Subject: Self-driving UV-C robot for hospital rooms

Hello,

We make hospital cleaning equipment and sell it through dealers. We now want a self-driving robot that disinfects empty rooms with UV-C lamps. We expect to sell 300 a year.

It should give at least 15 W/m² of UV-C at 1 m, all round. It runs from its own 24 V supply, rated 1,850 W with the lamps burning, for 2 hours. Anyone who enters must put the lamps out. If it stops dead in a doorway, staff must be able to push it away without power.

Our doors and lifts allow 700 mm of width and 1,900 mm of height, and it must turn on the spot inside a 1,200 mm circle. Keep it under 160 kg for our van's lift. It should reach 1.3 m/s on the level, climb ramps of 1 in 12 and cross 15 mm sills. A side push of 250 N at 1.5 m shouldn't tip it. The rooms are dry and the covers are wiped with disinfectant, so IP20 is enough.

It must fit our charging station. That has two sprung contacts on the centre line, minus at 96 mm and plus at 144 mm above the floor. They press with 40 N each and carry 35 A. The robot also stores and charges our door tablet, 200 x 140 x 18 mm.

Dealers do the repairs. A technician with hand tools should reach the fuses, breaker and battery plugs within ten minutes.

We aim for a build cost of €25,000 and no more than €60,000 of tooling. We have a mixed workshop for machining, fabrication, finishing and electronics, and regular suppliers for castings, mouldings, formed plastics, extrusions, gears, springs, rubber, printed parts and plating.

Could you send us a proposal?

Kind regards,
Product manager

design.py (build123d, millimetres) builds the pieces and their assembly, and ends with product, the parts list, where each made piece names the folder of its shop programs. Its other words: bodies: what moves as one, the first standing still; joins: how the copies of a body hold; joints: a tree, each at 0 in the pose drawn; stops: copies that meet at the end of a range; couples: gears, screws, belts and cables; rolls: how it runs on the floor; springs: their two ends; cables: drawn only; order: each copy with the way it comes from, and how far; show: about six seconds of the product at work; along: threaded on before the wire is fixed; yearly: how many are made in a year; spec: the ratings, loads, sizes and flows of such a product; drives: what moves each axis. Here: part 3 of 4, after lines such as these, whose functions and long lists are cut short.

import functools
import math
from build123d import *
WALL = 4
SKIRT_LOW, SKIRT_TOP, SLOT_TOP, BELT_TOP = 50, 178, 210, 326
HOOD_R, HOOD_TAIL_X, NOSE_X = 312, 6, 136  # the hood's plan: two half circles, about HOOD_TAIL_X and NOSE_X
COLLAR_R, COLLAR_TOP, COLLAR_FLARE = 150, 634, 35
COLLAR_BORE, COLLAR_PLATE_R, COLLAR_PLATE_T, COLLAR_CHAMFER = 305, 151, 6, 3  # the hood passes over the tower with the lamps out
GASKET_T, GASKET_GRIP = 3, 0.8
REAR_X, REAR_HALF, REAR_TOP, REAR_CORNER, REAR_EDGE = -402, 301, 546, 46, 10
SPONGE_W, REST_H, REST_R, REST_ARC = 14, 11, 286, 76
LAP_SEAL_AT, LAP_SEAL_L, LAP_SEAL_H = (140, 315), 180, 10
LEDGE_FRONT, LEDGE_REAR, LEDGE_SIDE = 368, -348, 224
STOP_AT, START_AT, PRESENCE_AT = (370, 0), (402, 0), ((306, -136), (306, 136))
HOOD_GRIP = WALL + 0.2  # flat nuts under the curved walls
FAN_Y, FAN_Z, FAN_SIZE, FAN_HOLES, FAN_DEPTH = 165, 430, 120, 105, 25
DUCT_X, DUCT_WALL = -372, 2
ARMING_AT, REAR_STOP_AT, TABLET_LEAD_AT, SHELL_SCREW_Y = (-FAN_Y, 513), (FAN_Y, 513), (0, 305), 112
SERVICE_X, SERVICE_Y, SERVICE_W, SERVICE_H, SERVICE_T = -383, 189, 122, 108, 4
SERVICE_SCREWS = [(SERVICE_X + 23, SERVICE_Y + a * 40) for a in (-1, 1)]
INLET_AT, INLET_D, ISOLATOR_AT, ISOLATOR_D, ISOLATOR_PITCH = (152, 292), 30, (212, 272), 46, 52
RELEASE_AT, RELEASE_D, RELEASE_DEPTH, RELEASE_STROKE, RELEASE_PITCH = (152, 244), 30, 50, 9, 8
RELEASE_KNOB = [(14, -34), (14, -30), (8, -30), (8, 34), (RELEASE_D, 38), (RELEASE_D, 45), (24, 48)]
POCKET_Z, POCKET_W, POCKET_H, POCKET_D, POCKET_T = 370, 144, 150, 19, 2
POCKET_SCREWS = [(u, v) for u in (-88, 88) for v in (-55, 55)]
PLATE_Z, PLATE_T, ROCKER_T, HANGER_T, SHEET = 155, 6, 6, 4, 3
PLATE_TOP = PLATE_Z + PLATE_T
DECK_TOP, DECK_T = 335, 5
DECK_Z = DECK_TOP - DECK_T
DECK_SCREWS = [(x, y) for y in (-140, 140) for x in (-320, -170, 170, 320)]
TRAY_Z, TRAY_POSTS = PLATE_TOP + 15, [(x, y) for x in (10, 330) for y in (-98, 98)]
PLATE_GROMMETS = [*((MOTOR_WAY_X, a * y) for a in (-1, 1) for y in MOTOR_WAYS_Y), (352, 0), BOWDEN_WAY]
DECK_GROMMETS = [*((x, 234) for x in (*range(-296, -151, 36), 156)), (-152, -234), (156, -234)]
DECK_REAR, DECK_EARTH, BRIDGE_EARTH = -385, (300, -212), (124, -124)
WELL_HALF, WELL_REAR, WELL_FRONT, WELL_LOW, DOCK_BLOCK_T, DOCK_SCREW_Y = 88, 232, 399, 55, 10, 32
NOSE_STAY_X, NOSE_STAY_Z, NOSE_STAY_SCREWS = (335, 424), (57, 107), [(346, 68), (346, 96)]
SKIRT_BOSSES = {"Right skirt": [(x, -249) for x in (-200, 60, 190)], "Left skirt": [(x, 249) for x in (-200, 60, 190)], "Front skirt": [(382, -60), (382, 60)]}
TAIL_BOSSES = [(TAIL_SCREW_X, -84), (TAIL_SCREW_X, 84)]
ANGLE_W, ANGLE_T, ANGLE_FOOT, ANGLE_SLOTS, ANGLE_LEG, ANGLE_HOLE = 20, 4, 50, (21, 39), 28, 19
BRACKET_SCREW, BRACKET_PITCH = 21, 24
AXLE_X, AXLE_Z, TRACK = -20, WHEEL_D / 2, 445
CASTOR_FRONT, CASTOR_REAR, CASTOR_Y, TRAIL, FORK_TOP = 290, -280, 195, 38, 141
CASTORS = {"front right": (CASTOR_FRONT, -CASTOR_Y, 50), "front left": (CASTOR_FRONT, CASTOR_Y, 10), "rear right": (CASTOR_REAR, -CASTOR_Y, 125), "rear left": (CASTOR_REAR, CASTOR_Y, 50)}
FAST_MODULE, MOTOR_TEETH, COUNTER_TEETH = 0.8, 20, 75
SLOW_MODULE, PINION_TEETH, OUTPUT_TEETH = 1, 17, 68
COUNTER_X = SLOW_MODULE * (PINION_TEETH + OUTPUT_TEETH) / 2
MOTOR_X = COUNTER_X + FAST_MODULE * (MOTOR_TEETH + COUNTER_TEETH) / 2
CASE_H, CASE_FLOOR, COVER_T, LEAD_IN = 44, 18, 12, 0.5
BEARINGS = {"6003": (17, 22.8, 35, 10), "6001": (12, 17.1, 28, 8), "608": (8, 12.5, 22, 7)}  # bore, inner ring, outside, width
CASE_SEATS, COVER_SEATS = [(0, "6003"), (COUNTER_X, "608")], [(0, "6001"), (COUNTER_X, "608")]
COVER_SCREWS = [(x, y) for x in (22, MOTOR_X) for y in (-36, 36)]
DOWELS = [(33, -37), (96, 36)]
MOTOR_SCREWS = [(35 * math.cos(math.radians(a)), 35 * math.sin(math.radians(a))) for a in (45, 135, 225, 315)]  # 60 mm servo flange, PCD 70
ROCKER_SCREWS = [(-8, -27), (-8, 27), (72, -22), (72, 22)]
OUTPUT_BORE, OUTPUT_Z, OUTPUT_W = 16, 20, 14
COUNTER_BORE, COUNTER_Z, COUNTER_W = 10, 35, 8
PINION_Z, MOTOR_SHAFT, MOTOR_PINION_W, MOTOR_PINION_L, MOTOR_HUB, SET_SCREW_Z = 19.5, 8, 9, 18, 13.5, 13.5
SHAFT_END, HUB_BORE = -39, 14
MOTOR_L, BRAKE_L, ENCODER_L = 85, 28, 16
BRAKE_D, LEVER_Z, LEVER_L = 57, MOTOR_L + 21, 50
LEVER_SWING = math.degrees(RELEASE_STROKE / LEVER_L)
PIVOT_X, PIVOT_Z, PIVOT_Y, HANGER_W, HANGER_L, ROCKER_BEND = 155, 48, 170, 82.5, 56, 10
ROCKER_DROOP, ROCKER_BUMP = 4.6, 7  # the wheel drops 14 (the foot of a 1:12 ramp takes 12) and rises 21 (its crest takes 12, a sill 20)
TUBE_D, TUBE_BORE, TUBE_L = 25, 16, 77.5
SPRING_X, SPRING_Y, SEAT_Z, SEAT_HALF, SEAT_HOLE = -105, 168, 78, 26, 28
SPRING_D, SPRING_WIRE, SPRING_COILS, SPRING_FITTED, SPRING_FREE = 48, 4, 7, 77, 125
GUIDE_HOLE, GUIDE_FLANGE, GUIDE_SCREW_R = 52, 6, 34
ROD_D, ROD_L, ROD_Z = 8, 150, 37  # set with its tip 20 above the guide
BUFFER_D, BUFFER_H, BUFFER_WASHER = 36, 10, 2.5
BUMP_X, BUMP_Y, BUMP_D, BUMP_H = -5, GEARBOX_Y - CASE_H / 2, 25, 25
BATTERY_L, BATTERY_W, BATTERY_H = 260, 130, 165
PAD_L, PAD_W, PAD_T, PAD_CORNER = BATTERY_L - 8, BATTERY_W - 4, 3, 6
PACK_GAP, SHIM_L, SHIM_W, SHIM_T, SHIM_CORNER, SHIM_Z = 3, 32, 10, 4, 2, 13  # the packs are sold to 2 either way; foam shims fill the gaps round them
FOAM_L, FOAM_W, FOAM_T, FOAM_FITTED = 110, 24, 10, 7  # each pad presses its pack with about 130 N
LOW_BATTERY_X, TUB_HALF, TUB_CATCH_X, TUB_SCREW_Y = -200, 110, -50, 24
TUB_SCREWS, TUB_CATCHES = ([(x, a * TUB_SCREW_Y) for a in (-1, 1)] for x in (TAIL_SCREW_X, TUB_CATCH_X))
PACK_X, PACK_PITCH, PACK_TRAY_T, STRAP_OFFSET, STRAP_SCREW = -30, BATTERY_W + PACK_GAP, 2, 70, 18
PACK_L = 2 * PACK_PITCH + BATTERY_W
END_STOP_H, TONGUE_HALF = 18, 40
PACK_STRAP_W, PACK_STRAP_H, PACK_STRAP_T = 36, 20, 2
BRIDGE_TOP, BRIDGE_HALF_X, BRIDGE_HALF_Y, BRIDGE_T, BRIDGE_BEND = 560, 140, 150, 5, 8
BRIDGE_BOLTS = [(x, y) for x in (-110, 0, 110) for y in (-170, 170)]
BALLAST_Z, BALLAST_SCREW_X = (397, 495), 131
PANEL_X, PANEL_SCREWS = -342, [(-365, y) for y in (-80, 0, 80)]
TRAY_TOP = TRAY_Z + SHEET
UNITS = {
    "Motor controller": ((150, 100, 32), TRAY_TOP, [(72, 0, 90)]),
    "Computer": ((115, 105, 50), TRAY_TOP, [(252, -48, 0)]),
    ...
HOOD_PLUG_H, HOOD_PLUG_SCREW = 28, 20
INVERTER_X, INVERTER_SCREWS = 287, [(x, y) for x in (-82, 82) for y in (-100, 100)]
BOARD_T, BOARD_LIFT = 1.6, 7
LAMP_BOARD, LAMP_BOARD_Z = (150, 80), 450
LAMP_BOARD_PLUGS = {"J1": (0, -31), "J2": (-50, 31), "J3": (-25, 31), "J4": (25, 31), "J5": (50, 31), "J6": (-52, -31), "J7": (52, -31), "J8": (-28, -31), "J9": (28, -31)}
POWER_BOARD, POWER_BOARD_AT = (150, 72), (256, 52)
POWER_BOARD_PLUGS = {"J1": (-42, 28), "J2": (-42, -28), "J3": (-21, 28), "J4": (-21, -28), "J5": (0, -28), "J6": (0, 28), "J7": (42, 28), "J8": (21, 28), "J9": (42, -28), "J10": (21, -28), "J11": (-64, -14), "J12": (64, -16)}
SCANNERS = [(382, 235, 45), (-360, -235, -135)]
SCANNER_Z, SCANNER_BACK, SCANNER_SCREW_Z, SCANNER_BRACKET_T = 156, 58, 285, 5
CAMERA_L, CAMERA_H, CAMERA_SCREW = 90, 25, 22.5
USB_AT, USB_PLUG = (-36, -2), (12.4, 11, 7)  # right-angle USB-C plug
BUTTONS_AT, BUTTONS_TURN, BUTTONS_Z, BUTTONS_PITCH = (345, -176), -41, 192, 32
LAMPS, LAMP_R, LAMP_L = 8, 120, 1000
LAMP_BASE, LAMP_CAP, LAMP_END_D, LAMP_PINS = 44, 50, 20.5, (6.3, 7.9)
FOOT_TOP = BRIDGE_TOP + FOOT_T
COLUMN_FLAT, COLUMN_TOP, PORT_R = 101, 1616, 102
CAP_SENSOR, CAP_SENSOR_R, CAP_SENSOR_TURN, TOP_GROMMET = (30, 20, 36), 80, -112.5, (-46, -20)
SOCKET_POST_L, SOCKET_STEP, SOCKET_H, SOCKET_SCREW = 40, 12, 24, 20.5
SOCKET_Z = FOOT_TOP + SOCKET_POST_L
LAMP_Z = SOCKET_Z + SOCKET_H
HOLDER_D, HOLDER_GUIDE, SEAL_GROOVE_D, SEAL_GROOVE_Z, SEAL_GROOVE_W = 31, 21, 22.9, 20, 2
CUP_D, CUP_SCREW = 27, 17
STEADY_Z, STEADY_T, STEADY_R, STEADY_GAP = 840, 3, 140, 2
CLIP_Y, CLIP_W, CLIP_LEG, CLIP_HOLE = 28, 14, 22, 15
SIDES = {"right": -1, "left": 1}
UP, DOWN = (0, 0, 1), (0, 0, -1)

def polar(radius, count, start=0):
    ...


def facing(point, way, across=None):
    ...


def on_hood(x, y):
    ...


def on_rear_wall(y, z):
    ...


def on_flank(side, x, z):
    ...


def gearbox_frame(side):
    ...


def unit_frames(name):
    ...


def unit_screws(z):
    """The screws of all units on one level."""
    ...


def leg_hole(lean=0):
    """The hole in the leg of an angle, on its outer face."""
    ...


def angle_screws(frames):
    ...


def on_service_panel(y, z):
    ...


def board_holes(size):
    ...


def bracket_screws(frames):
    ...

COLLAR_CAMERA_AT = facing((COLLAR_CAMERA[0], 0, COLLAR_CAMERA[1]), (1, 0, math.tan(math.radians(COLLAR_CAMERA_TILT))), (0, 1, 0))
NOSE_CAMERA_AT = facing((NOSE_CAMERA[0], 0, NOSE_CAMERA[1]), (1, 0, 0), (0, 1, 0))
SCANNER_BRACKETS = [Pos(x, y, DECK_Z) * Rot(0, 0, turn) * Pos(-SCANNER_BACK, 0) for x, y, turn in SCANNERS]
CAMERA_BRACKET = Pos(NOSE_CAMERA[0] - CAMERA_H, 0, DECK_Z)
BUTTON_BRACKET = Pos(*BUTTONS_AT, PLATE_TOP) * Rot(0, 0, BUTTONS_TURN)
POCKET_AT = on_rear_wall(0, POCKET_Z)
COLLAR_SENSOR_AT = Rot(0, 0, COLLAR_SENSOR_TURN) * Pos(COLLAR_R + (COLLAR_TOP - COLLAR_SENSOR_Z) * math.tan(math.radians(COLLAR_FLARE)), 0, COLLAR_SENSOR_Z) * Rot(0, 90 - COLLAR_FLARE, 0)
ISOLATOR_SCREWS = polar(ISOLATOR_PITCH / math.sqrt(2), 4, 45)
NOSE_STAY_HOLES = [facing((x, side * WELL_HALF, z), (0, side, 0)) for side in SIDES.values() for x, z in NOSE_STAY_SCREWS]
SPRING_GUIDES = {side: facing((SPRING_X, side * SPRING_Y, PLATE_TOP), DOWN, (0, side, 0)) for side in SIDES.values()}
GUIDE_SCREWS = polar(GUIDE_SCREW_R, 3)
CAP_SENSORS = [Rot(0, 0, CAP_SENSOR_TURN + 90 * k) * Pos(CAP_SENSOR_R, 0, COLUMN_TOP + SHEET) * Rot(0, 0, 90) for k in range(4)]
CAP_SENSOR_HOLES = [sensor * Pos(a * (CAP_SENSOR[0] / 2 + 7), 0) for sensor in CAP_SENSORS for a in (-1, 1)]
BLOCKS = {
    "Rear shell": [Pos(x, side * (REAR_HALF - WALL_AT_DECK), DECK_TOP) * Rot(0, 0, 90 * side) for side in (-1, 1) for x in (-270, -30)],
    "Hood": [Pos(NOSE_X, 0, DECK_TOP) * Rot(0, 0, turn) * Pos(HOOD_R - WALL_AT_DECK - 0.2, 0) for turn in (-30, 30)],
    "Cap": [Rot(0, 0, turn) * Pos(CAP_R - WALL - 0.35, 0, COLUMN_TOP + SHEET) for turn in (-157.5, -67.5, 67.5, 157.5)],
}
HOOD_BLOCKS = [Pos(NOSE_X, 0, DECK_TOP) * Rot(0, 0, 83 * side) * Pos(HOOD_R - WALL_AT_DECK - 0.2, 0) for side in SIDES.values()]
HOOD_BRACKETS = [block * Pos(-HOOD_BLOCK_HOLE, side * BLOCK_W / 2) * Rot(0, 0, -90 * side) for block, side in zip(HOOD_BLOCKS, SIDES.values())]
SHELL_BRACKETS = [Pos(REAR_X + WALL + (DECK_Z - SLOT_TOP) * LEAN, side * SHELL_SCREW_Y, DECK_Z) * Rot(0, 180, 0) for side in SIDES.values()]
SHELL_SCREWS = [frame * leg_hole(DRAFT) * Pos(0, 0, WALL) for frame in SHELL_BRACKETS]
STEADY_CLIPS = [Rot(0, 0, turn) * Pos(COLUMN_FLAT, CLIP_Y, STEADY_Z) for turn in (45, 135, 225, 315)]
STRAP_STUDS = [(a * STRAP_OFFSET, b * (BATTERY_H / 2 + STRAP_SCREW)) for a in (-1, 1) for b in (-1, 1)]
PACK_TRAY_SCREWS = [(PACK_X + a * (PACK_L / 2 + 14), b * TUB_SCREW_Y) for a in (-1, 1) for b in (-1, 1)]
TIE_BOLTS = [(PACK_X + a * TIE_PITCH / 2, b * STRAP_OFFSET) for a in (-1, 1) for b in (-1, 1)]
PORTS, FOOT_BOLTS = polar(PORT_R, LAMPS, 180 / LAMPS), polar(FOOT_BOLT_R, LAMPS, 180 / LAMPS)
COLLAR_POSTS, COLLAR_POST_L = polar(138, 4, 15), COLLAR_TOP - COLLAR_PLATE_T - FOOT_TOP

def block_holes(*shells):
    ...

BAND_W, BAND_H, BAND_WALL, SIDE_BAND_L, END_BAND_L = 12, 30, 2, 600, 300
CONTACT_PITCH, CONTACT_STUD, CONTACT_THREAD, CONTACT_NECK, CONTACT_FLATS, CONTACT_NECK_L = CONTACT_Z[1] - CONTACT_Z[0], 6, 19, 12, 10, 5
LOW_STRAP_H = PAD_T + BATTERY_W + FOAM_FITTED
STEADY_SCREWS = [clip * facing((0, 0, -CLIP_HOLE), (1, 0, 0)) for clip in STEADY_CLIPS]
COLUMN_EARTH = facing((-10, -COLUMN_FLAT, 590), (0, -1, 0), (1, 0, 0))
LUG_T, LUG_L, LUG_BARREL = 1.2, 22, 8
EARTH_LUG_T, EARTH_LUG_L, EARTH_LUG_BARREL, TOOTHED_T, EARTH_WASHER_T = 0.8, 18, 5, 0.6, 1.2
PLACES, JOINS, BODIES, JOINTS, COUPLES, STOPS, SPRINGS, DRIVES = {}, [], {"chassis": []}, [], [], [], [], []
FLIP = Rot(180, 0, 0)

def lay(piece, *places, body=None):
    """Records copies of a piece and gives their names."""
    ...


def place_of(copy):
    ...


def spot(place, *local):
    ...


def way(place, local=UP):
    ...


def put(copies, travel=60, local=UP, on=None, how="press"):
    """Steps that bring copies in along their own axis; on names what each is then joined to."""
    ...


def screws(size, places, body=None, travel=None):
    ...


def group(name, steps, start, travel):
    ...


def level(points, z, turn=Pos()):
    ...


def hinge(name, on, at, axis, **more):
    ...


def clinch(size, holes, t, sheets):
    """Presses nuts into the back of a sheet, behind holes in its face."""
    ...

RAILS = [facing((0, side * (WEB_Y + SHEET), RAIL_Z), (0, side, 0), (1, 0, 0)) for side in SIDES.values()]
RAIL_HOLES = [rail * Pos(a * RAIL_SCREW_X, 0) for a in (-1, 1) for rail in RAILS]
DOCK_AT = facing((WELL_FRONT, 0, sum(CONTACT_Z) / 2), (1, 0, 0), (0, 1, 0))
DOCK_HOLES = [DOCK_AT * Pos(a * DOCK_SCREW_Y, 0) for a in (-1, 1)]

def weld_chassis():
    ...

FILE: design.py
def fit_drive(name, side):
    rocker, wheel, counter, rotor, lever = (f"{name} {link}" for link in ("rocker", "wheel", "countershaft", "rotor", "brake lever"))
    box = gearbox_frame(side)
    inboard, outboard = way(box), way(box, DOWN)
    motor = box * Pos(MOTOR_X, 0, CASE_H + COVER_T)
    mesh = Rot(0, 0, 180 / MOTOR_TEETH)
    pinion = box * Pos(MOTOR_X, 0, COUNTER_Z) * mesh
    pivot = facing((PIVOT_X, side * PIVOT_Y, PIVOT_Z), outboard)
    rod = Pos(SPRING_X, side * SPRING_Y)

    def bearings(seats, place, local):
        return [
            step
            for (x, size), shaft in zip(seats, (wheel, counter))
            for step in put(lay(f"Bearing {size} outer", place(x, size), body=rocker) + lay(f"Bearing {size} inner", place(x, size), body=shaft), 50, local)
        ]

    case, cover = lay("Gear case", box, body=rocker), lay("Gear cover", box * Pos(0, 0, CASE_H), body=rocker)
    shaft, output = lay("Output shaft", box, body=wheel), lay("Output gear", box * Pos(0, 0, OUTPUT_Z), body=wheel)
    lay_shaft, lay_gear = lay("Countershaft", box * Pos(COUNTER_X, 0), body=counter), lay("Counter gear", box * Pos(COUNTER_X, 0, COUNTER_Z), body=counter)
    stator, armature, first = lay("Motor stator", motor, body=rocker), lay("Motor rotor", motor * mesh, body=rotor), lay("Motor pinion", pinion, body=rotor)
    arm, tube = lay(f"{name.title()} rocker", Pos(), body=rocker), lay("Pivot tube", pivot * Pos(0, 0, -TUBE_L / 2), body=rocker)
    seat, spring = lay("Spring seat", rod * Pos(0, 0, SEAT_Z), body=rocker), lay("Rocker spring", rod * Pos(0, 0, SEAT_Z + 3))
    guide, bolt = lay("Spring guide", SPRING_GUIDES[side]), lay("Spring rod", rod * Pos(0, 0, ROD_Z) * FLIP)
    bump, rebound = lay("Bump stop", Pos(BUMP_X, side * BUMP_Y, PLATE_Z) * FLIP), lay("Buffer", rod * Pos(0, 0, ROD_Z + BUFFER_WASHER))
    yoke = lay("Brake lever", motor * Pos(0, 0, LEVER_Z), body=lever)

    hinge(rocker, "chassis", spot(pivot), (0, 1, 0), range=[-ROCKER_DROOP, ROCKER_BUMP])
    for link, x in ((wheel, 0), (counter, COUNTER_X), (rotor, MOTOR_X)):
        hinge(link, rocker, spot(box, x, 0), (0, 1, 0))
    COUPLES.append({"follows": counter, "drive": wheel, "ratio": -OUTPUT_TEETH / PINION_TEETH, "between": lay_shaft + output})
    COUPLES.append({"follows": rotor, "drive": counter, "ratio": -COUNTER_TEETH / MOTOR_TEETH, "between": first + lay_gear})
    hinge(lever, rocker, spot(motor, 0, 0, LEVER_Z), way(motor, (0, -1, 0)), range=[0, LEVER_SWING])
    COUPLES.append({"follows": lever, "drive": "brake release", "ratio": LEVER_SWING / RELEASE_STROKE, "between": yoke + ["Release knob-1"], "cable": True})
    STOPS.extend([{"joint": rocker, "at": ROCKER_BUMP, "between": case + bump}, {"joint": rocker, "at": -ROCKER_DROOP, "between": arm + rebound}])
    SPRINGS.append({"copy": spring[0], "from": [rocker, spot(rod, 0, 0, SEAT_Z + 3)], "to": ["chassis", spot(rod, 0, 0, SEAT_Z + 3 + SPRING_FITTED)]})
    # 0.68 N m rated and 1.5 peak at 3500 rpm, through 15:1 at 90%; 1375 degrees a second is 1.5 m/s
    # The peak is for climbing a sill. Starts and stops are ramped at 1 m/s2 (5.2 N m) and the brake holds 9 N m; the front castors stay down to 15.
    DRIVES.append({"joint": wheel, "by": stator + armature, "rated": 9, "peak": 20, "speed": 1375, "brake": True})

    unit = [
        {"put": case},
        *put(lay("Dowel", *[box * Pos(x, y, CASE_H - 8) for x, y in DOWELS], body=rocker), 20, UP, case),
        *bearings(CASE_SEATS, lambda x, size: box * Pos(x, 0, CASE_FLOOR - BEARINGS[size][3]), UP),
        *group(f"{name} output", [{"put": shaft}, *put(output, 40, UP, shaft)], inboard, 100),
        *group(f"{name} counter", [{"put": lay_shaft}, *put(lay_gear, 30, UP, lay_shaft)], inboard, 60),
        *group(f"{name} cover", [{"put": cover}, *bearings(COVER_SEATS, lambda x, size: box * Pos(x, 0, CASE_H), DOWN)], inboard, 30),
        # the gears run in grease and the cover lies on liquid gasket; neither is listed
        *screws("M4x20", [box * Pos(x, y, CASE_H + COVER_T) for x, y in COVER_SCREWS], rocker),
        *put(lay("Lip seal", box, body=rocker), 60, DOWN, case),
        *group(f"{name} motor", [
            {"put": stator + armature + lay("Motor brake", motor, body=rocker) + yoke + lay("Motor encoder", motor, body=rocker)},
            *put(first, 30, DOWN, armature, "glue"),  # retaining compound; the set screw bears on the flat
            *put(lay("Set screw", pinion * facing((MOTOR_SHAFT / 2 + 2.5, 0, SET_SCREW_Z), (1, 0, 0)), body=rotor), 10),
        ], inboard, 40),
        *({"put": lay("Screw M5x16", motor * Pos(x, y, 6), body=rocker), "path": [way(motor, (0, 0, 22)), way(motor, (x, y, 0))]} for x, y in MOTOR_SCREWS),
        *group(f"{name} arm", [
            {"put": arm},
            *put(tube, 90, DOWN, arm, "weld"),  # MIG fillet
            *put(lay("Pivot bush", pivot * Pos(0, 0, -TUBE_L / 2), pivot * Pos(0, 0, TUBE_L / 2) * FLIP, body=rocker), 25, DOWN, tube),
            *put(seat, 20),
        ], outboard, 60),
        *screws("M6x14", [box * Pos(x, y, -ROCKER_T) * FLIP for x, y in ROCKER_SCREWS], rocker),
        *put(lay("Key", box, body=wheel), 10, (1, 0, 0)),
        *put(lay("Drive wheel", box, body=wheel), 40, DOWN),
        *put(lay("Hub washer", box * Pos(0, 0, SHAFT_END - 0.5) * FLIP, body=wheel), 20),
        *screws("M5x10", [box * Pos(0, 0, SHAFT_END - 2.5) * FLIP], wheel),  # with threadlocker; the key carries the torque
    ]
    # The drive is pinned before there is a spring. With the rocker 11 degrees down, the spring drops through the plate and stays free under its guide.
    # The rod has 9 of thread in the guide before it begins to draw the spring down its 27; undone, it lets the spring go slack before it comes out.
    return [
        *put(bump, 20),
        *group(f"{name} drive", unit, DOWN, 130),
        *put(lay("Pivot bolt", pivot * Pos(0, 0, HANGER_W / 2 + HANGER_T)), 115),
        *put(lay("Nut M10", pivot * Pos(0, 0, -HANGER_W / 2 - HANGER_T) * FLIP), 20),
        *put(spring, 100),
        *put(guide, 30, DOWN),
        *screws("M5x12", [SPRING_GUIDES[side] * Pos(x, y, -GUIDE_FLANGE) * FLIP for x, y in GUIDE_SCREWS]),
        *group(f"{name} rod", [{"put": bolt}, *put(lay("Buffer washer", rod * Pos(0, 0, ROD_Z)), ROD_L + 10), *put(rebound, ROD_L + 10, UP, bolt)], DOWN, ROD_L + 10),
        *put(lay("Nut M8", rod * Pos(0, 0, PLATE_TOP + GUIDE_FLANGE)), 30),  # locks the rod
    ]


def fit_castor(name, x, y, turn):
    place, swivel, wheel = Pos(x, y) * Rot(0, 0, turn), f"{name} swivel", f"{name} castor"
    axle = place * facing((-TRAIL, 0, AXLE_Z), (0, 1, 0))
    hinge(swivel, "chassis", (x, y, FORK_TOP), UP)
    hinge(wheel, swivel, spot(axle), way(axle))
    return [
        {"put": lay("Castor head", place) + lay("Castor fork", place, body=swivel) + lay("Castor wheel", axle, body=wheel), "from": DOWN, "travel": 40},
        *put(lay("Washer M12", Pos(x, y, PLATE_TOP)), 30),
        *put(lay("Nut M12", Pos(x, y, PLATE_TOP + 2.5)), 30),
    ]


def panel_mounted(piece, place, panel=WALL, nut="Panel nut M22", travel=36):
    return [*put(lay(piece, place), 50), *put(lay(nut, place * Pos(0, 0, -panel) * FLIP), travel)]


def fit_board(piece, size, place, sheet):
    """Presses standoffs into a sheet whose face is at place, and screws the board onto them."""
    holes = [place * Pos(x, y) for x, y in board_holes(size)]
    return [
        *put(lay("Standoff", *[hole * Pos(0, 0, -SHEET) for hole in holes]), 15, DOWN, sheet),
        *put(lay(piece, place * Pos(0, 0, BOARD_LIFT)), 20),
        *screws("M3x6", [hole * Pos(0, 0, BOARD_LIFT + BOARD_T) for hole in holes]),
    ]


def fit_units(z):
    return [*put([copy for name, unit in UNITS.items() if unit[1] == z for copy in lay(name, *unit_frames(name))]), *screws("M4x8", unit_screws(z))]


def fit_controls():
    tray, rails = lay("Control tray", Pos(0, 0, TRAY_Z)), lay("Rail", *RAILS)
    steps = [
        *put(lay("Plate grommet", *level(PLATE_GROMMETS, PLATE_Z)), 20, UP, ["Chassis plate-1"], "snap"),
        *put(lay("Tub catch", *level(TUB_CATCHES, PLATE_TOP)), 20),
        *put(lay("Tray post", *level(TRAY_POSTS, PLATE_TOP)), 20),
        *group("controls", [
            {"put": tray},
            *fit_board("Power board", POWER_BOARD, Pos(*POWER_BOARD_AT, TRAY_TOP), tray),
            *clinch("M4", unit_screws(TRAY_TOP), 2 * SHEET, tray),
            *fit_units(TRAY_TOP),
        ], UP, 200),
        *screws("M5x10", level(TRAY_POSTS, TRAY_TOP)),
        *fit_units(PLATE_TOP),
        *put(rails),
        *screws("M4x8", [hole * Pos(0, 0, 1) for hole in RAIL_HOLES]),
    ]
    for piece, k, x in (("Router", 0, -60), ("Safety controller", 0, 30), ("DC converter", 1, -80), ("Drive contactor", 1, -10), ("Drive contactor", 1, 66)):
        steps += put(lay(piece, RAILS[k] * Pos(x, 0)), 240, (1, 0, 0), [rails[k]], "clamp")
    return steps


def shims(holder, places):
    """Bonds foam shims to the faces at these places of a copy."""
    return put(lay("Pack shim", *[place_of(holder[0]) * place for place in places]), 20, UP, holder, "glue")


def on_end_stops(length):
    return [facing((a * (length / 2 + PACK_GAP), b * (TONGUE_HALF + 5 + SHIM_L / 2), SHIM_Z), (-a, 0, 0), (0, 1, 0)) for a in (-1, 1) for b in (-1, 1)]


def padded(name, strap, pads, flanks=()):
    """A strap with foam bonded inside it, put on from above."""
    foam = lay("Strap pad", *[place_of(strap[0]) * pad * FLIP for pad in pads])
    return group(name, [{"put": strap}, *put(foam, 20, UP, strap, "glue"), *shims(strap, flanks)], UP, 160)


def fit_low_battery():
    base = Pos(LOW_BATTERY_X, 0, PLATE_TOP)
    floor, tub = base * Pos(0, 0, PACK_TRAY_T), lay("Battery tub", base)
    straps = [lay("Battery strap", floor * Pos(a * STRAP_OFFSET, 0) * Rot(0, 0, 90)) for a in (-1, 1)]
    pack = lay("Battery", floor * Pos(0, -BATTERY_H / 2, PAD_T + BATTERY_W / 2) * Rot(-90, 0, 0))
    legs = [facing((a * (BATTERY_H / 2 + PACK_GAP), 0, LOW_STRAP_H / 2), (-a, 0, 0), UP) for a in (-1, 1)]
    return [
        *group("low battery", [
            {"put": tub},
            *put(lay("Stud", *[base * Pos(x, y) for x, y in STRAP_STUDS]), 20, DOWN, tub),
            *put(lay("Battery pad", floor), 40, UP, tub, "glue"),
            *shims(tub, on_end_stops(BATTERY_L)),
            *put(pack, 40, (0, -1, 0)),
            *(step for k, strap in enumerate(straps, 1) for step in padded(f"low strap {k}", strap, [Pos(0, 0, LOW_STRAP_H)], legs)),
            *put(lay("Nut M5", *[floor * Pos(x, y, SHEET) for x, y in STRAP_STUDS]), 20),
        ], (-1, 0, 0), 400),
        *screws("M5x8", level(TUB_SCREWS, PLATE_TOP + PACK_TRAY_T)),
    ]


def fit_nose():
    contacts = [DOCK_AT * Pos(0, a * CONTACT_PITCH / 2) for a in (-1, 1)]
    dock, depth = [{"put": lay("Dock block", DOCK_AT)}, *put(lay("Dock contact", *[c * Pos(0, 0, DOCK_BLOCK_T) for c in contacts]), 40)], 0
    # The first nut holds the contact in the block; the lug is clamped between the two nuts, metal on metal.
    for piece, height in (("Washer M6", 1.6), ("Contact nut", 5.2), ("Ring lug", LUG_T), ("Spring washer", 1.5), ("Contact nut", 5.2)):
        dock += put(lay(piece, *[c * FLIP * Pos(0, 0, depth) for c in contacts]), 25)
        depth += height
    steps = [
        *group("dock", dock, (1, 0, 0), 40),
        *screws("M4x16", [hole * Pos(0, 0, DOCK_BLOCK_T) for hole in DOCK_HOLES]),
        *put(lay("Button bracket", BUTTON_BRACKET)),
        *screws("M5x8", bracket_screws([BUTTON_BRACKET * Pos(0, 0, SHEET)]), travel=70),
    ]
    for piece, a in (("Reset button", -1), ("Power button", 1)):
        steps += panel_mounted(piece, BUTTON_BRACKET * facing((0, a * BUTTONS_PITCH / 2, BUTTONS_Z - PLATE_TOP), (1, 0, 0), UP), SHEET)
    return [
        *steps,
        *put(lay("Nose stay", *[facing((0, side * WELL_HALF, sum(NOSE_STAY_Z) / 2), (0, 0, -side), (1, 0, 0)) for side in SIDES.values()]), 100, (1, 0, 0)),
        *screws("M6x14", [hole * Pos(0, 0, SHEET) for hole in NOSE_STAY_HOLES]),
    ]


def camera_on(holder, place):
    return [
        {"put": holder},
        *put(lay("Camera", place) + lay("Camera glass", place), 40),
        *screws("M3x6", [place * Pos(a * CAMERA_SCREW, 0, -CAMERA_H - SHEET) * FLIP for a in (-1, 1)]),
    ]


def fit_brake_release():
    """Pulled with about 50 N, the knob lifts both brakes through their cables, and it locks there. It needs no power."""
    place = on_service_panel(*RELEASE_AT)
    pair = lay("Release knob", place, body="brake release") + lay("Brake release", place)
    JOINTS.append({"name": "brake release", "type": "slide", "on": "chassis", "moves": "brake release", "at": spot(place), "axis": way(place), "range": [0, RELEASE_STROKE], "holds_by": pair})
    STOPS.extend({"joint": "brake release", "at": at, "between": pair} for at in (0, RELEASE_STROKE))
    return [*put(pair, 60), *put(lay("Panel nut M22", place * Pos(0, 0, -SERVICE_T) * FLIP), 60)]

def fit_deck():
    deck, isolator = lay("Deck", Pos(0, 0, DECK_Z)), on_service_panel(*ISOLATOR_AT)
    steps = [
        *group("deck", [
            {"put": deck},
            *clinch("M6", level(BRIDGE_BOLTS, DECK_TOP), DECK_T, deck),
            *put(lay("Hood pin", *[hole * Pos(0, 0, -DECK_T) for hole in block_holes("Hood")]), 20, UP, deck),
            *put(lay("Hood bracket", *HOOD_BRACKETS) + lay("Shell bracket", *SHELL_BRACKETS), 20),
            *screws("M5x8", angle_screws(HOOD_BRACKETS + SHELL_BRACKETS)),
            *put(lay("Service panel", Pos(SERVICE_X, 0)), 20, DOWN),
            *screws("M5x8", level(SERVICE_SCREWS, DECK_Z - SERVICE_T, FLIP)),
            *panel_mounted("Charging inlet", on_service_panel(*INLET_AT), SERVICE_T),
            *fit_brake_release(),
            *put(lay("Isolator", isolator * Pos(0, 0, -SERVICE_T)), 80, DOWN),
            *screws("M4x10", [isolator * Pos(x, y) for x, y in ISOLATOR_SCREWS]),
        ], UP, 120),
        *screws("M6x14", level(DECK_SCREWS, DECK_TOP)),
        *put(lay("Deck grommet", *level(DECK_GROMMETS, DECK_Z)), 20, UP, deck, "snap"),
    ]
    for name, (x, y, turn), holder in zip(("front", "rear"), SCANNERS, SCANNER_BRACKETS):
        place = Pos(x, y, SCANNER_Z) * Rot(0, 0, turn)
        steps += group(f"{name} scanner", [
            {"put": lay("Scanner bracket", holder)},
            *put(lay("Scanner", place) + lay("Scanner head", place), 20, (1, 0, 0)),
            *screws("M5x12", [holder * facing((-SCANNER_BRACKET_T, a * BRACKET_PITCH / 2, SCANNER_SCREW_Z - DECK_Z), (-1, 0, 0)) for a in (-1, 1)]),
        ], way(place, (1, 0, 0)), 120)
    return [
        *steps,
        *group("nose camera", camera_on(lay("Camera bracket", CAMERA_BRACKET), NOSE_CAMERA_AT), DOWN, 30),
        *screws("M5x10", bracket_screws([Pos(0, 0, DECK_T) * holder for holder in SCANNER_BRACKETS])),
        *screws("M3x10", bracket_screws([Pos(0, 0, DECK_T) * CAMERA_BRACKET])),
    ]


LAMP_BOARD_AT = facing((PANEL_X, 0, LAMP_BOARD_Z), (1, 0, 0), (0, 1, 0))


def earth_point(screw, place):
    """The toothed washer bites into the bare metal under the lug; the spring washer keeps the screw tight."""
    steps, z = [], 0
    for piece, height in (("Toothed washer", TOOTHED_T), ("Earth lug", EARTH_LUG_T), ("Earth spring washer", EARTH_WASHER_T), (screw, 0)):
        steps += put(lay(piece, place * Pos(0, 0, z)), 18)
        z += height
    return steps


def fit_power_module():
    floor = DECK_TOP + PACK_TRAY_T
    strap_z = floor + PAD_T + BATTERY_H + FOAM_FITTED
    straps = [lay("Pack strap", Pos(PACK_X, a * STRAP_OFFSET, strap_z)) for a in (-1, 1)]
    cells = [Pos(PACK_X + k * PACK_PITCH, 0, floor) * Rot(0, 0, 90) for k in (-1, 0, 1)]
    packs = lay("Battery", *[cell * Pos(0, 0, PAD_T) for cell in cells])
    tray, bridge, panel = lay("Battery tray", Pos(PACK_X, 0, DECK_TOP)), lay("Bridge", Pos(0, 0, DECK_TOP)), lay("Fan panel", Pos(PANEL_X, 0, DECK_TOP))
    ballasts = [facing((0, side * BRIDGE_HALF_Y, z), (0, side, 0), (1, 0, 0)) for side in SIDES.values() for z in BALLAST_Z]
    lugs = [ballast * Pos(a * BALLAST_SCREW_X, 0) for ballast in ballasts for a in (-1, 1)]
    cooling = [{"put": panel}, *fit_board("Lamp board", LAMP_BOARD, LAMP_BOARD_AT, panel)]
    for name, side in SIDES.items():
        fan = facing((PANEL_X - SHEET, side * FAN_Y, FAN_Z), (-1, 0, 0), (0, 1, 0))
        hinge(f"{name} fan", "chassis", spot(fan), way(fan))
        parts = lay("Fan", fan) + lay("Fan rotor", fan, body=f"{name} fan")
        DRIVES.append({"joint": f"{name} fan", "by": parts, "rated": 0.008, "peak": 0.015, "speed": 15000})
        holes = [fan * Pos(x, y) for x, y in polar(FAN_HOLES / math.sqrt(2), 4, 45)]
        cooling += [*clinch("M4", holes, SHEET, panel), *put(parts, 40), *screws("M4x30", [hole * Pos(0, 0, FAN_DEPTH) for hole in holes])]
    return [
        *put(tray),
        *screws("M5x8", level(PACK_TRAY_SCREWS, floor)),
        *put(lay("Battery pad", *cells), 40, UP, tray, "glue"),
        *shims(tray, on_end_stops(PACK_L) + [facing((k * PACK_PITCH, b * (BATTERY_L / 2 + PACK_GAP), SHIM_Z + 4), (0, -b, 0), (1, 0, 0)) for b in (-1, 1) for k in (-1, 0, 1)]),
        *put(packs[:1], 200),
        *(step for pack in packs[1:] for step in group(pack.lower(), [{"put": [pack]}, *shims([pack], [facing((0, BATTERY_W / 2, BATTERY_H / 2), (0, 1, 0), UP)])], UP, 200)),
        *(step for k, strap in enumerate(straps, 1) for step in padded(f"pack strap {k}", strap, [Pos(a * PACK_PITCH, 0) for a in (-1, 0, 1)])),
        *put(lay("Washer M6", *level(TIE_BOLTS, strap_z + PACK_STRAP_T)), 30),
        *put(lay("Tie bolt", *level(TIE_BOLTS, strap_z + PACK_STRAP_T + 1.6)), 200),  # drawn until the foam is 7 thick, about 200 N each
        *group("upper frame", [
            {"put": bridge},
            *clinch("M6", level(FOOT_BOLTS, BRIDGE_TOP), BRIDGE_T, bridge),
            *clinch("M4", lugs, BRIDGE_T, bridge),
            *clinch("M5", [Pos(*BRIDGE_EARTH, BRIDGE_TOP)], BRIDGE_T, bridge),
        ], UP, 220),
        *screws("M6x14", level(BRIDGE_BOLTS, DECK_TOP + BRIDGE_T)),
        *put(lay("Ballast", *ballasts)),
        *screws("M4x10", [lug * Pos(0, 0, SHEET) for lug in lugs]),
        *put(lay("Inverter", Pos(INVERTER_X, 0, DECK_TOP)), 200),
        *screws("M5x10", [Pos(INVERTER_X + x, y, DECK_TOP + 5) for x, y in INVERTER_SCREWS]),
        *fit_units(DECK_TOP),
        *group("cooling", cooling, (-1, 0, 0), 80),
        *screws("M5x8", level(PANEL_SCREWS, DECK_TOP + SHEET)),
        *earth_point("Deck earth screw", Pos(*DECK_EARTH, DECK_TOP) * Rot(0, 0, 180)),
        *earth_point("Tower earth screw", Pos(*BRIDGE_EARTH, BRIDGE_TOP) * Rot(0, 0, -90)),
    ]


def lamp_ring(z):
    return [Rot(0, 0, 360 * k / LAMPS) * Pos(LAMP_R, 0, z) for k in range(LAMPS)]


def fit_tower_foot():
    plate, holders = lay("Collar plate", Pos(0, 0, COLLAR_TOP)), lamp_ring(SOCKET_Z + SOCKET_STEP)
    nut = lay("Clinch nut M5", COLUMN_EARTH * Pos(0, 0, -SHEET) * FLIP)
    JOINS.append([nut[0], "Column-1", "press"])  # over a horn anvil, from the open end
    return [
        *group("tower foot", [
            {"put": lay("Foot plate", Pos(0, 0, BRIDGE_TOP))},
            *put(lay("Socket post", *[socket * Pos(0, a * SOCKET_SCREW) for socket in lamp_ring(FOOT_TOP) for a in (-1, 1)]), 20),
            *put(lay("Lamp socket", *lamp_ring(SOCKET_Z))),
            *screws("M3x10", [socket * Pos(0, a * SOCKET_SCREW) for socket in lamp_ring(SOCKET_Z + 4) for a in (-1, 1)]),
            *group("column", [
                {"put": lay("Column", Pos(0, 0, FOOT_TOP))},
                {"put": nut, "path": [[0, 20, 0], [0, 0, -60]]},
            ], UP, 60),
            *screws("M6x25", level(PORTS, BRIDGE_TOP + 0.18, FLIP)),
            *earth_point("Column earth screw", COLUMN_EARTH),
        ], UP, 60),
        *screws("M6x20", level(FOOT_BOLTS, FOOT_TOP)),
        *put(lay("Collar post", *level(COLLAR_POSTS, FOOT_TOP))),
        *put(lay("Lamp holder", *holders), 30),
        *put(lay("Lamp seal", *[holder * Pos(0, 0, SEAL_GROOVE_Z + SEAL_GROOVE_W / 2) for holder in holders]), 10),
        *group("collar", [{"put": plate}, *put(lay("Collar gasket", Pos(0, 0, COLLAR_TOP - COLLAR_PLATE_T - GASKET_T)), 20, DOWN, plate, "glue")], UP, 1020),
        *screws("M4x16", level(COLLAR_POSTS, COLLAR_TOP)),
    ]


def with_blocks(shell, place=Pos()):
    skin = lay(shell, place)
    return [{"put": skin}, *put(lay("Shell block", *BLOCKS[shell]), 20, (-1, 0, 0), skin, "glue")]


def fit_cap():
    """Its screws come in between the lamps, and go up into its blocks."""
    steps = with_blocks("Cap", Pos(0, 0, COLUMN_TOP + SHEET + 0.2))
    blocks = [copy for step in steps[1:] for copy in step["put"]]
    steps += put(lay("Insert", *[hole * FLIP for hole in block_holes("Cap")]), 15, UP, blocks)
    seats = [hole * Pos(0, 0, -SHEET) * FLIP for hole in block_holes("Cap")]
    return [*group("cap", steps, UP, 60), *({"put": lay("Screw M5x10", seat), "path": [[0, 0, -20], way(seat, (60, 0, 0))]} for seat in seats)]


def fit_shells():
    """The rear shell is the service cover: two screws free it, and it draws out from under the hood.
    That bares the lamp breaker, the battery fuses, the main and lamp contactors and the packs' plugs; the packs leave by the tail.
    The hood goes on over the bare column. It comes off only in the workshop, for the inverter or the control tray, after the cap and the lamps."""
    rear = [
        *with_blocks("Rear shell"),
        *put(lay("Tablet contacts", POCKET_AT * Pos(0, 8 - POCKET_H / 2)), 30, UP, ["Rear shell-1"], "glue"),
        *group("pocket", [
            {"put": lay("Tablet pocket", POCKET_AT)},
            *put(lay("Clinch nut M4", *[POCKET_AT * Pos(u, v, POCKET_T) for u, v in POCKET_SCREWS]), 25, UP, ["Tablet pocket-1"]),
        ], way(POCKET_AT), 30),
        *screws("M4x8", [POCKET_AT * Pos(u, v, -WALL) * FLIP for u, v in POCKET_SCREWS]),
        *panel_mounted("Arming button", on_rear_wall(*ARMING_AT)),
        *put(lay("Stop ring", on_rear_wall(*REAR_STOP_AT)), 20),
        *panel_mounted("Rear stop button", on_rear_wall(*REAR_STOP_AT) * Pos(0, 0, 1), WALL + 1, travel=46),
        *put(lay("Fan duct", *[facing((DUCT_X, side * FAN_Y, FAN_Z), (-1, 0, 0), DOWN) for side in SIDES.values()]), 30, DOWN, ["Rear shell-1"], "glue"),
        *put(lay("Hood rest", Pos(HOOD_TAIL_X, 0, REAR_TOP) * Rot(0, 0, 180 - REST_ARC / 2)), 20, UP, ["Rear shell-1"], "glue"),
        *put(lay("Lap seal", *[on_flank(side, *LAP_SEAL_AT) for side in SIDES.values()]), 20, UP, ["Rear shell-1"], "glue"),
    ]
    hood, blocks = with_blocks("Hood"), lay("Hood block", *HOOD_BLOCKS)
    inserts = [frame * leg_hole() * FLIP for frame in HOOD_BRACKETS]
    plug = unit_frames("Hood socket")[0] * Pos(0, 0, UNITS["Hood socket"][0][2])
    by_the_flank = [[0, 0, 45], [-40, 0, 0], [0, -140, 0]]
    cradle = lay("Camera cradle", COLLAR_CAMERA_AT)
    JOINS.append([cradle[0], "Hood-1", "glue"])
    hood += [
        *put(blocks, 20, (-1, 0, 0), ["Hood-1"], "glue"),
        *put(lay("Insert", *inserts), 15, UP, blocks),
        *put(lay("Camera bezel", Pos()), 40, (-1, 0, 0), ["Hood-1"], "glue"),
        *group("collar camera", camera_on(cradle, COLLAR_CAMERA_AT), way(COLLAR_CAMERA_AT, DOWN), 50),
        *put(lay("Camera visor", COLLAR_CAMERA_AT), 20, UP, ["Camera-2"], "glue"),
        *put(lay("Stop ring", on_hood(*STOP_AT)), 20),
        *panel_mounted("Stop button", on_hood(*STOP_AT) * Pos(0, 0, 1), HOOD_GRIP + 1),
        *panel_mounted("Start button", on_hood(*START_AT), HOOD_GRIP, "Panel nut M12"),
        *(step for at in PRESENCE_AT for step in panel_mounted("Presence sensor", on_hood(*at), HOOD_GRIP)),
        *panel_mounted("Collar sensor", COLLAR_SENSOR_AT, HOOD_GRIP, "Panel nut M12"),
    ]
    return [
        *group("hood", hood, UP, 1420),
        *screws("M5x12", [insert * Pos(0, 0, ANGLE_T) for insert in inserts]),
        {"put": lay("Hood plug", plug), "path": by_the_flank},
        {"put": lay("Screw M3x10", *[plug * Pos(a * HOOD_PLUG_SCREW, 0, SHEET) for a in (-1, 1)]), "path": by_the_flank},
        *group("rear cover", rear, (-1, 0, 0), 620),
        *screws("M5x12", SHELL_SCREWS),
    ]


def fit_skirts():
    steps = []
    for name, kind, ledge, turn in (("Right skirt", "Side", LEDGE_SIDE, 180), ("Left skirt", "Side", LEDGE_SIDE, 0), ("Front skirt", "End", LEDGE_FRONT, -90), ("Rear skirt", "End", -LEDGE_REAR, 90)):
        place = Rot(0, 0, turn) * Pos(0, ledge + 2 + BAND_W / 2, SKIRT_TOP + BAND_H / 2)
        from_below = SKIRT_BOSSES.get(name, [])  # the rear skirt is screwed from above, and comes off with the robot on the floor
        skirt, bosses, band = lay(name, Pos()), lay("Skirt boss", *level(from_below or TAIL_BOSSES, PLATE_TOP)), lay(f"{kind} band", place)
        steps += group(name.lower(), [
            {"put": skirt},
            *put(bosses, 20, DOWN, skirt, "glue"),
            *put(lay("Insert", *level(from_below, PLATE_TOP, FLIP)), 15, UP, bosses),
            *put(band, 20, UP, skirt, "glue"),
            *put(lay(f"{kind} LED strip", place * facing((0, BAND_WALL - BAND_W / 2, 0), (0, 1, 0), (1, 0, 0))), 620, (1, 0, 0), band, "glue"),
        ], way(place, (0, 1, 0)), 160)
        steps += screws("M5x12", level(from_below, PLATE_Z, FLIP), travel=130)
    return steps + screws("M5x25", level(TAIL_BOSSES, SKIRT_TOP))


def fit_lamps():
    top = COLUMN_TOP + SHEET
    steady, plate = lay("Steady", Pos(0, 0, STEADY_Z)), lay("Top plate", Pos(0, 0, COLUMN_TOP))
    steps = [
        *put(lay("Steady clip", *STEADY_CLIPS), 20, (1, 0, 0)),
        *screws("M3x6", [place * Pos(0, 0, STEADY_T) for place in STEADY_SCREWS]),
        *group("steady", [{"put": steady}, *put(lay("Steady liner", *lamp_ring(STEADY_Z + STEADY_T)), 15, UP, steady, "snap")], UP, 820),
        *screws("M3x6", [clip * Pos(CLIP_HOLE, 0, STEADY_T) for clip in STEADY_CLIPS]),
        *group("top", [
            {"put": plate},
            *clinch("M4", CAP_SENSOR_HOLES, SHEET, plate),
            *put(lay("Top grommet", Pos(*TOP_GROMMET, COLUMN_TOP)), 20, UP, plate, "snap"),
            *panel_mounted("Antenna", Pos(0, 0, top), SHEET, "Panel nut M12"),
            *put(lay("Cap sensor", *CAP_SENSORS), 20),
            *screws("M4x8", [hole * Pos(0, 0, SHEET) for hole in CAP_SENSOR_HOLES]),
        ], UP, 40),
        *screws("M6x20", level(PORTS[::2], top)),
    ]
    for place in lamp_ring(LAMP_Z):
        electrodes = lay("Lamp electrode", place * Pos(0, 0, LAMP_BASE), place * Pos(0, 0, LAMP_L - LAMP_CAP) * FLIP)
        steps.append({"put": lay("Lamp base", place) + lay("Lamp tube", place) + lay("Lamp end", place) + electrodes, "from": UP, "travel": 1060})
    return [
        *steps,
        *put(lay("Lamp spring", *lamp_ring(LAMP_Z + LAMP_L)), 20),
        *put(lay("Lamp cup", *lamp_ring(top)), 40),
        *screws("M3x6", [cup * Pos(0, a * CUP_SCREW) for cup in lamp_ring(top + 3) for a in (-1, 1)]),
    ]


ORDER = [
    *weld_chassis(),
    *fit_nose(),
    *(step for name, side in SIDES.items() for step in fit_drive(name, side)),
    *(step for name, at in CASTORS.items() for step in fit_castor(name, *at)),
    *fit_controls(),
    *fit_deck(),
    *fit_low_battery(),
    *fit_power_module(),
    *fit_tower_foot(),
    *fit_skirts(),
    *fit_shells(),
    *fit_lamps(),
    *fit_cap(),
    *put(lay("Tablet", POCKET_AT * Pos(0, 120 - POCKET_H / 2)), 150, (0, 1, 0), ["Tablet contacts-1"], "rests"),
]

# ================================================================ wiring

# What stands on a terminal, by its width: nothing where the lead is the part's own, a keyed plug, or a stud with its ring lug under a cover
OWN, SIGNAL, POWER, LARGE, STUD = 0, 9, 11, 14, 17
PLUG_H, BEND = 6, 3.4  # leads bend at 3.4 diameters
FORE, AFT, LEFT, RIGHT = (1, 0, 0), (-1, 0, 0), (0, 1, 0), (0, -1, 0)


def row(size, out, first, step, *names):
    """Terminals in a line, in their piece's coordinates; each lead leaves along out."""
    return {name: (size, facing(Vector(first) + Vector(step) * k, out, step) * Pos(0, 0, PLUG_H if size else 0)) for k, name in enumerate(names)}


def tail(at, out=DOWN):
    return {"lead": (OWN, facing(at, out))}


def board_plugs(plugs):
    return {name: (OWN, Pos(x, y, BOARD_T)) for name, (x, y) in plugs.items()}


TERMINALS = {
    "Battery": row(POWER, UP, (0, 21, 175), (0, -14, 0), "+", "-") | row(SIGNAL, UP, (0, -7, 175), (0, -14, 0), "CAN in", "CAN out"),
    "Fuse block": (
        row(STUD, UP, (-52, -18, 45), (36, 0, 0), "battery bar", "load bar")
        | row(STUD, UP, (58, -18, 45), (0, 20, 0), "inverter -", "inverter +")
        | row(POWER, UP, (6, -18, 45), (14, 0, 0), "pack 2 +", "pack 3 +", "pack 4 +")
        | row(POWER, UP, (6, 0, 45), (14, 0, 0), "pack 2 -", "pack 3 -", "pack 4 -")
        | row(POWER, UP, (-62, 2, 45), (20, 0, 0), "inlet +", "inlet -")
        | row(POWER, UP, (-26, 2, 45), (20, 0, 0), "dock +", "dock -")
        | row(LARGE, UP, (20, 18, 45), FORE, "control")
        | row(POWER, LEFT, (14, 28, 32), (12, 0, 0), "pack 1 +", "pack 1 -")
        | row(POWER, LEFT, (50, 28, 32), (12, 0, 0), "drive +", "drive -")
    ),
    "Isolator": row(STUD, DOWN, (-22, 16, -36), (0, -32, 0), "in", "out"),
    "Main fuse": row(STUD, UP, (-20, 0, 38), (40, 0, 0), "in", "out"),
    "Main contactor": row(STUD, UP, (-16, 0, 66), (32, 0, 0), "in", "out") | row(SIGNAL, FORE, (30, -18, 24), LEFT, "coil"),
    "Inverter": row(STUD, LEFT, (3, 160, 25), (32, 0, 0), "-", "+") | row(LARGE, RIGHT, (35, -160, 30), FORE, "AC") | row(SIGNAL, RIGHT, (13, -160, 30), FORE, "earth"),
    "Lamp breaker": row(LARGE, UP, (-30, 0, 62), (60, 0, 0), "in", "out"),
    "Lamp contactor": (
        row(LARGE, UP, (-16, 0, 76), FORE, "in")
        | row(POWER, UP, (17, 12, 76), (0, -24, 0), "out 1", "out 2")
        | row(POWER, UP, (1, 12, 76), (0, -24, 0), "out 3", "out 4")
        | row(SIGNAL, AFT, (-25, 12, 60), (0, -24, 0), "earth 1", "earth 2")
        | row(SIGNAL, AFT, (-25, -12, 24), LEFT, "coil")
    ),
    "Ballast": row(POWER, FORE, (124, -28, 28), LEFT, "mains") | row(SIGNAL, FORE, (124, 28, 28), LEFT, "control") | row(POWER, AFT, (-124, -28, 28), (0, 56, 0), "lamp A", "lamp B"),
    "Charge diode": row(POWER, UP, (-20, 0, 30), (40, 0, 0), "in", "out") | row(SIGNAL, UP, (0, 0, 30), FORE, "control"),
    "Drive contactor": row(POWER, UP, (-12, -29, 64), (24, 0, 0), "in", "out") | row(SIGNAL, LEFT, (0, 35, 30), FORE, "coil"),
    "DC converter": row(LARGE, UP, (0, -34, 82), (0, 68, 0), "in", "out"),
    "Motor controller": (
        row(LARGE, UP, (-64, 20, 32), (128, 0, 0), "right phases", "left phases")
        | row(POWER, UP, (10, 36, 32), (16, 0, 0), "-", "+")
        | row(SIGNAL, UP, (-48, -36, 32), (24, 0, 0), "right Hall", "torque off", "CAN", "logic", "left Hall")
    ),
    "Safety controller": (
        row(SIGNAL, UP, (-36, 34, 82), (12, 0, 0), "LAN", "inlet", "inlet diode", "lamp coil", "main coil")
        | row(POWER, UP, (30, 34, 82), FORE, "hood")
        | row(SIGNAL, UP, (-24, -34, 82), (12, 0, 0), "cap sensors", "rear stop")
        | row(SIGNAL, RIGHT, (-36, -45, 19), (12, 0, 0), "drive coil 1", "drive coil 2", "left brake", "left encoder", "right brake", "right encoder", "release")
        | row(SIGNAL, RIGHT, (-35, -45, 69), (14, 0, 0), "rear scanner", "torque off", "dock diode", "reset", "front scanner", "supply")
    ),
    "Router": row(SIGNAL, UP, (-18, 34, 56), (18, 0, 0), "antenna", "LAN 1", "LAN 2") | row(SIGNAL, UP, (-18, -34, 56), (18, 0, 0), "LAN 3", "LAN 4", "supply"),
    "Computer": row(SIGNAL, RIGHT, (-44, -52.5, 21), (22, 0, 0), "LAN", "CAN 1", "CAN 2", "supply") | row(SIGNAL, FORE, (57.5, -36, 35), (0, 22, 0), "USB 1", "USB 2", "USB 3", "RS-232"),
    "Hood socket": row(POWER, DOWN, (8, 0, 0), (-16, 0, 0), "signals", "USB"),
    "Hood plug": row(OWN, UP, (-8, -10, HOOD_PLUG_H), (0, 10, 0), "right sensor", "collar sensor", "camera") | row(OWN, UP, (8, -10, HOOD_PLUG_H), (0, 10, 0), "start", "stop", "left sensor"),
    "Loudspeaker": row(SIGNAL, FORE, (30, 20, 15), LEFT, "USB"),
    "Cap sensor": row(SIGNAL, LEFT, (-7, 10, 26), (14, 0, 0), "in", "out"),
    "Scanner": row(POWER, AFT, (-SCANNER_BACK, -20, 84), (0, 40, 0), "safety", "LAN"),
    "Motor stator": row(OWN, FORE, (35, 0, 64), (0, 0, 10), "Hall", "phases"),
    "Charging inlet": row(OWN, DOWN, (-5, -3, -28), (10, 0, 0), "+", "-") | row(OWN, DOWN, (0, 6, -28), FORE, "interlock"),
    "Lamp board": board_plugs(LAMP_BOARD_PLUGS),
    "Power board": board_plugs(POWER_BOARD_PLUGS),
    "Motor brake": tail((33, 0, MOTOR_L + BRAKE_L / 2), FORE) | row(OWN, DOWN, (-LEVER_L, 0, MOTOR_L), FORE, "sheath"),
    "Brake release": row(OWN, DOWN, (-RELEASE_PITCH / 2, 0, -RELEASE_DEPTH), (RELEASE_PITCH, 0, 0), "left", "right") | row(OWN, DOWN, (0, -6, -RELEASE_DEPTH), FORE, "contact"),
    "Rear stop button": row(SIGNAL, DOWN, (0, 0, -32), FORE, "plug"),
    "Motor encoder": tail((27.5, 0, MOTOR_L + BRAKE_L + ENCODER_L / 2), FORE),
    "Camera": tail((USB_AT[0], USB_AT[1] - USB_PLUG[1] / 2, -CAMERA_H - USB_PLUG[2] / 2), RIGHT),
    "Ring lug": tail((LUG_L, 0, LUG_BARREL / 2 + 0.2), FORE),
    "Fan": tail((-44, -FAN_SIZE / 2, 11), RIGHT),
    "Side LED strip": tail((SIDE_BAND_L / 2 - 5, 0, 2), FORE),
    "End LED strip": tail((5 - END_BAND_L / 2, 0, 2), AFT),
    "Tablet contacts": tail((0, 2, 0)),
    "Earth lug": tail((EARTH_LUG_L, 0, EARTH_LUG_BARREL / 2 + 0.2), FORE),
    **{piece: tail((0, 0, -32)) for piece in ("Stop button", "Arming button", "Power button", "Reset button")},
    **{piece: tail((0, 0, -z)) for piece, z in (("Start button", 22), ("Presence sensor", 26), ("Collar sensor", 15), ("Antenna", 18), ("Lamp socket", 0))},
}


def lead(d, colour, start, end, route="", bend=BEND):
    """A cable between two terminals, each named "copy:terminal". Each word of the route is one straight run:
    x40 runs along x to 40, x alone until it is level with the far terminal, and x40,y along both at once."""
    (source, outlet), (target, inlet) = start.split(":"), end.split(":")
    first, last = (place_of(copy) * TERMINALS[copy.rpartition("-")[0]][name][1] for copy, name in ((source, outlet), (target, inlet)))
    corners, goal = [spot(first), spot(first, 0, 0, (bend + 0.1) * d)], spot(last, 0, 0, (bend + 0.1) * d)
    for word in route.split():
        moves = {"xyz".index(move[0]): move[1:] for move in word.split(",")}
        corners.append([float(moves[k] or goal[k]) if k in moves else v for k, v in enumerate(corners[-1])])
    points = [Vector(corner) for corner in (*corners, spot(last))]
    ways = [(b - a).normalized() for a, b in zip(points, points[1:])]
    marks = [(points[0], ways[0])]
    for corner, before, after in zip(points[1:], ways, ways[1:]):
        reach = bend * d * math.tan(math.radians(before.get_angle(after)) / 2)
        if reach > 0.1:
            marks += [(corner - before * reach, before), (corner + after * reach, after)]
    marks.append((points[-1], ways[-1]))
    body = next((name for name, members in BODIES.items() if source in members), "chassis")
    through = [["chassis" if k else body, [round(v, 3) for v in point], [round(v, 5) for v in along]] for k, (point, along) in enumerate(marks)]
    return {"d": d, "finish": f"{colour} plastic", "through": through}


def bowden(name, number, route):
    """The sheath from a brake's anchor to the release, and the wire that runs in it from the lever to the knob."""
    sheath = lead(4, "black", f"Motor brake-{number}:sheath", f"Brake release-1:{name}", route, bend=10)
    first, last = sheath["through"][0], sheath["through"][-1]
    lever = [f"{name} brake lever", spot(place_of(f"Brake lever-{number}"), -LEVER_L, 0), first[2]]
    knob = ["brake release", spot(facing(last[1], last[2]), 0, 0, RELEASE_DEPTH + RELEASE_KNOB[0][1]), last[2]]
    return [sheath, {"d": 1.2, "finish": "steel", "through": [lever, *sheath["through"], knob]}]


# Supply rails. Every lead on a + or - terminal, a bar, a fuse, a diode or a DC contactor is a single core:
#   d 11 is 35 mm2 (160 A), d 10 is 25 mm2 (130 A), d 6.5 is 10 mm2 (70 A), d 5 is 6 mm2 (50 A). The others are sheathed cables with all their poles.
#   Battery rail, 24 V, 77 A and 130 A peak: four packs, each with its 40 A fuse at its own socket, to the battery bar; 160 Ah last 2.1 hours.
#     The isolator in the rear wall is the only link from that bar to the load bar, which feeds all that follows.
#   Charging: 35 A from the dock (50 A fuse) or 22 A from the inlet (30 A fuse), each through a diode module that keeps the bare contacts dead.
#     A module reports the charger's voltage to the safety controller, which then holds the drives, and opens it when a pack is full or hot.
#   Lamp rail, 230 V, 7 A: the inverter, behind the 125 A main fuse and the main contactor (73 A), then the lamp breaker and the lamp contactor,
#     which feeds four twin ballasts. d 8 is 3 x 1.5 mm2, d 6.5 is 3 x 0.75.
#     Deck, bridge and column each have an earth lug of their own on bare metal; the ballasts' earth runs in their mains leads.
#   Drive rail, 24 V, 50 A peak: 60 A fuse and the two drive contactors in series, to the motor controller.
#   Control rail, 24 V, 5.6 A: the 10 A DC converter (10 A fuse, 2 x 1.5 mm2), to J1 of the power board, which switches and fuses its users.
#   Logic, 5 V: a regulator on each board, 40 mA; the computer's USB ports for the two cameras and the loudspeaker, 0.5 A each.
# Drivers and inputs.
#   Wheel motors (11 A, 25 A peak, 3 x 2.5 mm2) and their Hall sensors: the motor controller. Power board J11 feeds its logic and precharges its link,
#     so that it counts on through a stop and the contactors close without inrush.
#   Encoders and brakes (0.5 A): the safety controller alone, which switches the scanners' fields by speed and checks standstill.
#   Brake release: by hand and Bowden cables. Its position contact lies on two inputs of the safety controller, which keeps the drive contactors
#     open while the knob is out. Driving then needs a reset.
#   Packs: their gauges and thermistors report to the computer on CAN 2. The computer speaks the warnings before and during a run through the loudspeaker.
#   Lamps: two on each ballast; the lamp board enables the ballasts and reads their faults (J2 to J5). The computer reaches it by RS-232 on power board J12.
#   Fans: lamp board J6 and J7. Arming button: J8. Tablet cradle: J9.
#   Light strips: power board J7 to J10. Power button: J5.
#   Stop button, start button, presence sensors: through the hood plug to the safety controller. Scanners, reset button and the inlet's interlock pin: straight to it.
#   Rear stop button: two channels straight to the safety controller.
#   Cap sensors: four radars look out through the plastic cap, 120 degrees each, and so all round. Their contacts lie in series, down the column to the
#     safety controller. While the lamps burn, it drops them at any presence sensor, at legs in a scanner's field, or when the tablet on the door
#     is moved or its dead-man signal fails.
#   The safety controller holds the coils of all four contactors and reads their mirror contacts: either stop button drops drives and lamps, and the brakes close.
# The hood's leads are clipped to the hood, lie above all others and lift off with their plug. The rear shell's three leads hang in loops,
# which let it come back 200, far enough for a hand to reach J8, J9 and the stop's plug. The motor leads slide in their grommets, under free arches.
# Leads are tied to the frame every 150; ties and clips aren't drawn
CABLES = [
    # Drive units
    lead(10, "orange", "Motor stator-1:phases", "Motor controller-1:right phases", "x160,z128 z270 x"),
    lead(4, "grey", "Motor stator-1:Hall", "Motor controller-1:right Hall", "x156 z x,y"),
    lead(4, "yellow", "Motor brake-1:lead", "Safety controller-1:right brake", "z148 x168 y-68 z200 y z168 x z"),
    lead(4, "green", "Motor encoder-1:lead", "Safety controller-1:right encoder", "z140 y-68 x152 z216 y-112 x180 y x84 z188 x"),
    lead(10, "orange", "Motor stator-2:phases", "Motor controller-1:left phases", "x160,z128 z270 x"),
    lead(4, "grey", "Motor stator-2:Hall", "Motor controller-1:left Hall", "x156 z x,y"),
    lead(4, "yellow", "Motor brake-2:lead", "Safety controller-1:left brake", "z148 x156 y-36 z204 x184 y-128 x44 z176 x,y"),
    lead(4, "green", "Motor encoder-2:lead", "Safety controller-1:left encoder", "z148 x152 y-32 z200 x180 y z164 x z"),
    *bowden("right", 1, "x-174 y z"),
    *bowden("left", 2, "x-110 x-166,y z"),
    # Battery rail
    lead(6.5, "red", "Battery-1:+", "Fuse block-1:pack 1 +", "y140 x-152 z308 x y z"),
    lead(6.5, "black", "Battery-1:-", "Fuse block-1:pack 1 -", "y132 x-152 z316 x y z"),
    lead(6.5, "red", "Battery-2:+", "Fuse block-1:pack 2 +", "y96 x z y"),
    lead(6.5, "black", "Battery-2:-", "Fuse block-1:pack 2 -", "y104 x z416 y"),
    lead(6.5, "red", "Battery-3:+", "Fuse block-1:pack 3 +", "y136 z432 x-200 x,y,z"),
    lead(6.5, "black", "Battery-3:-", "Fuse block-1:pack 3 -", "z548 y136 z424 x-196 x,y,z"),
    lead(6.5, "red", "Battery-4:+", "Fuse block-1:pack 4 +", "z548 y136 z416 x-192 x,y,z"),
    lead(6.5, "black", "Battery-4:-", "Fuse block-1:pack 4 -", "z548 y140 z x-188 x,y"),
    lead(11, "red", "Fuse block-1:battery bar", "Isolator-1:in", "y z"),
    lead(11, "red", "Isolator-1:out", "Fuse block-1:load bar", "x z y"),
    lead(10, "red", "Fuse block-1:inverter +", "Main fuse-1:in", "x,y"),
    lead(10, "red", "Main fuse-1:out", "Main contactor-1:in", "z x,y"),
    lead(10, "red", "Main contactor-1:out", "Inverter-1:+", "x120 x240,y x z"),
    lead(10, "black", "Fuse block-1:inverter -", "Inverter-1:-", "z456 y227 x z"),
    # Charging
    lead(6.5, "red", "Ring lug-2:lead", "Charge diode-1:in", "y72 z96 x164 z y128 x y"),
    lead(6.5, "red", "Charge diode-1:out", "Fuse block-1:dock +", "z320 y276 x-156 y228 z408 x-204 x,y,z"),
    lead(6.5, "black", "Ring lug-1:lead", "Fuse block-1:dock -", "z144 x304 y0 x352 z320 y152 x152 y240 z424 x100,y258 x y"),
    lead(5, "red", "Charging inlet-1:+", "Charge diode-2:in", "y z x"),
    lead(5, "red", "Charge diode-2:out", "Fuse block-1:inlet +", "z300 x-268 y232 z y x"),
    lead(5, "black", "Charging inlet-1:-", "Fuse block-1:inlet -", "x-288 y232 z x,y"),
    # Drive rail
    lead(6.5, "red", "Fuse block-1:drive +", "Drive contactor-1:in", "z288 x-48 x,y,z"),
    lead(6.5, "red", "Drive contactor-1:out", "Drive contactor-2:in", "x"),
    lead(6.5, "red", "Drive contactor-2:out", "Motor controller-1:+", "x172 y112 z x y"),
    lead(6.5, "black", "Fuse block-1:drive -", "Motor controller-1:-", "y240 z320 x-248 y152 x-336 y x"),
    # Lamp rail
    lead(8, "orange", "Inverter-1:AC", "Lamp breaker-1:in", "x232,y-212 z476 x-150 x,y"),
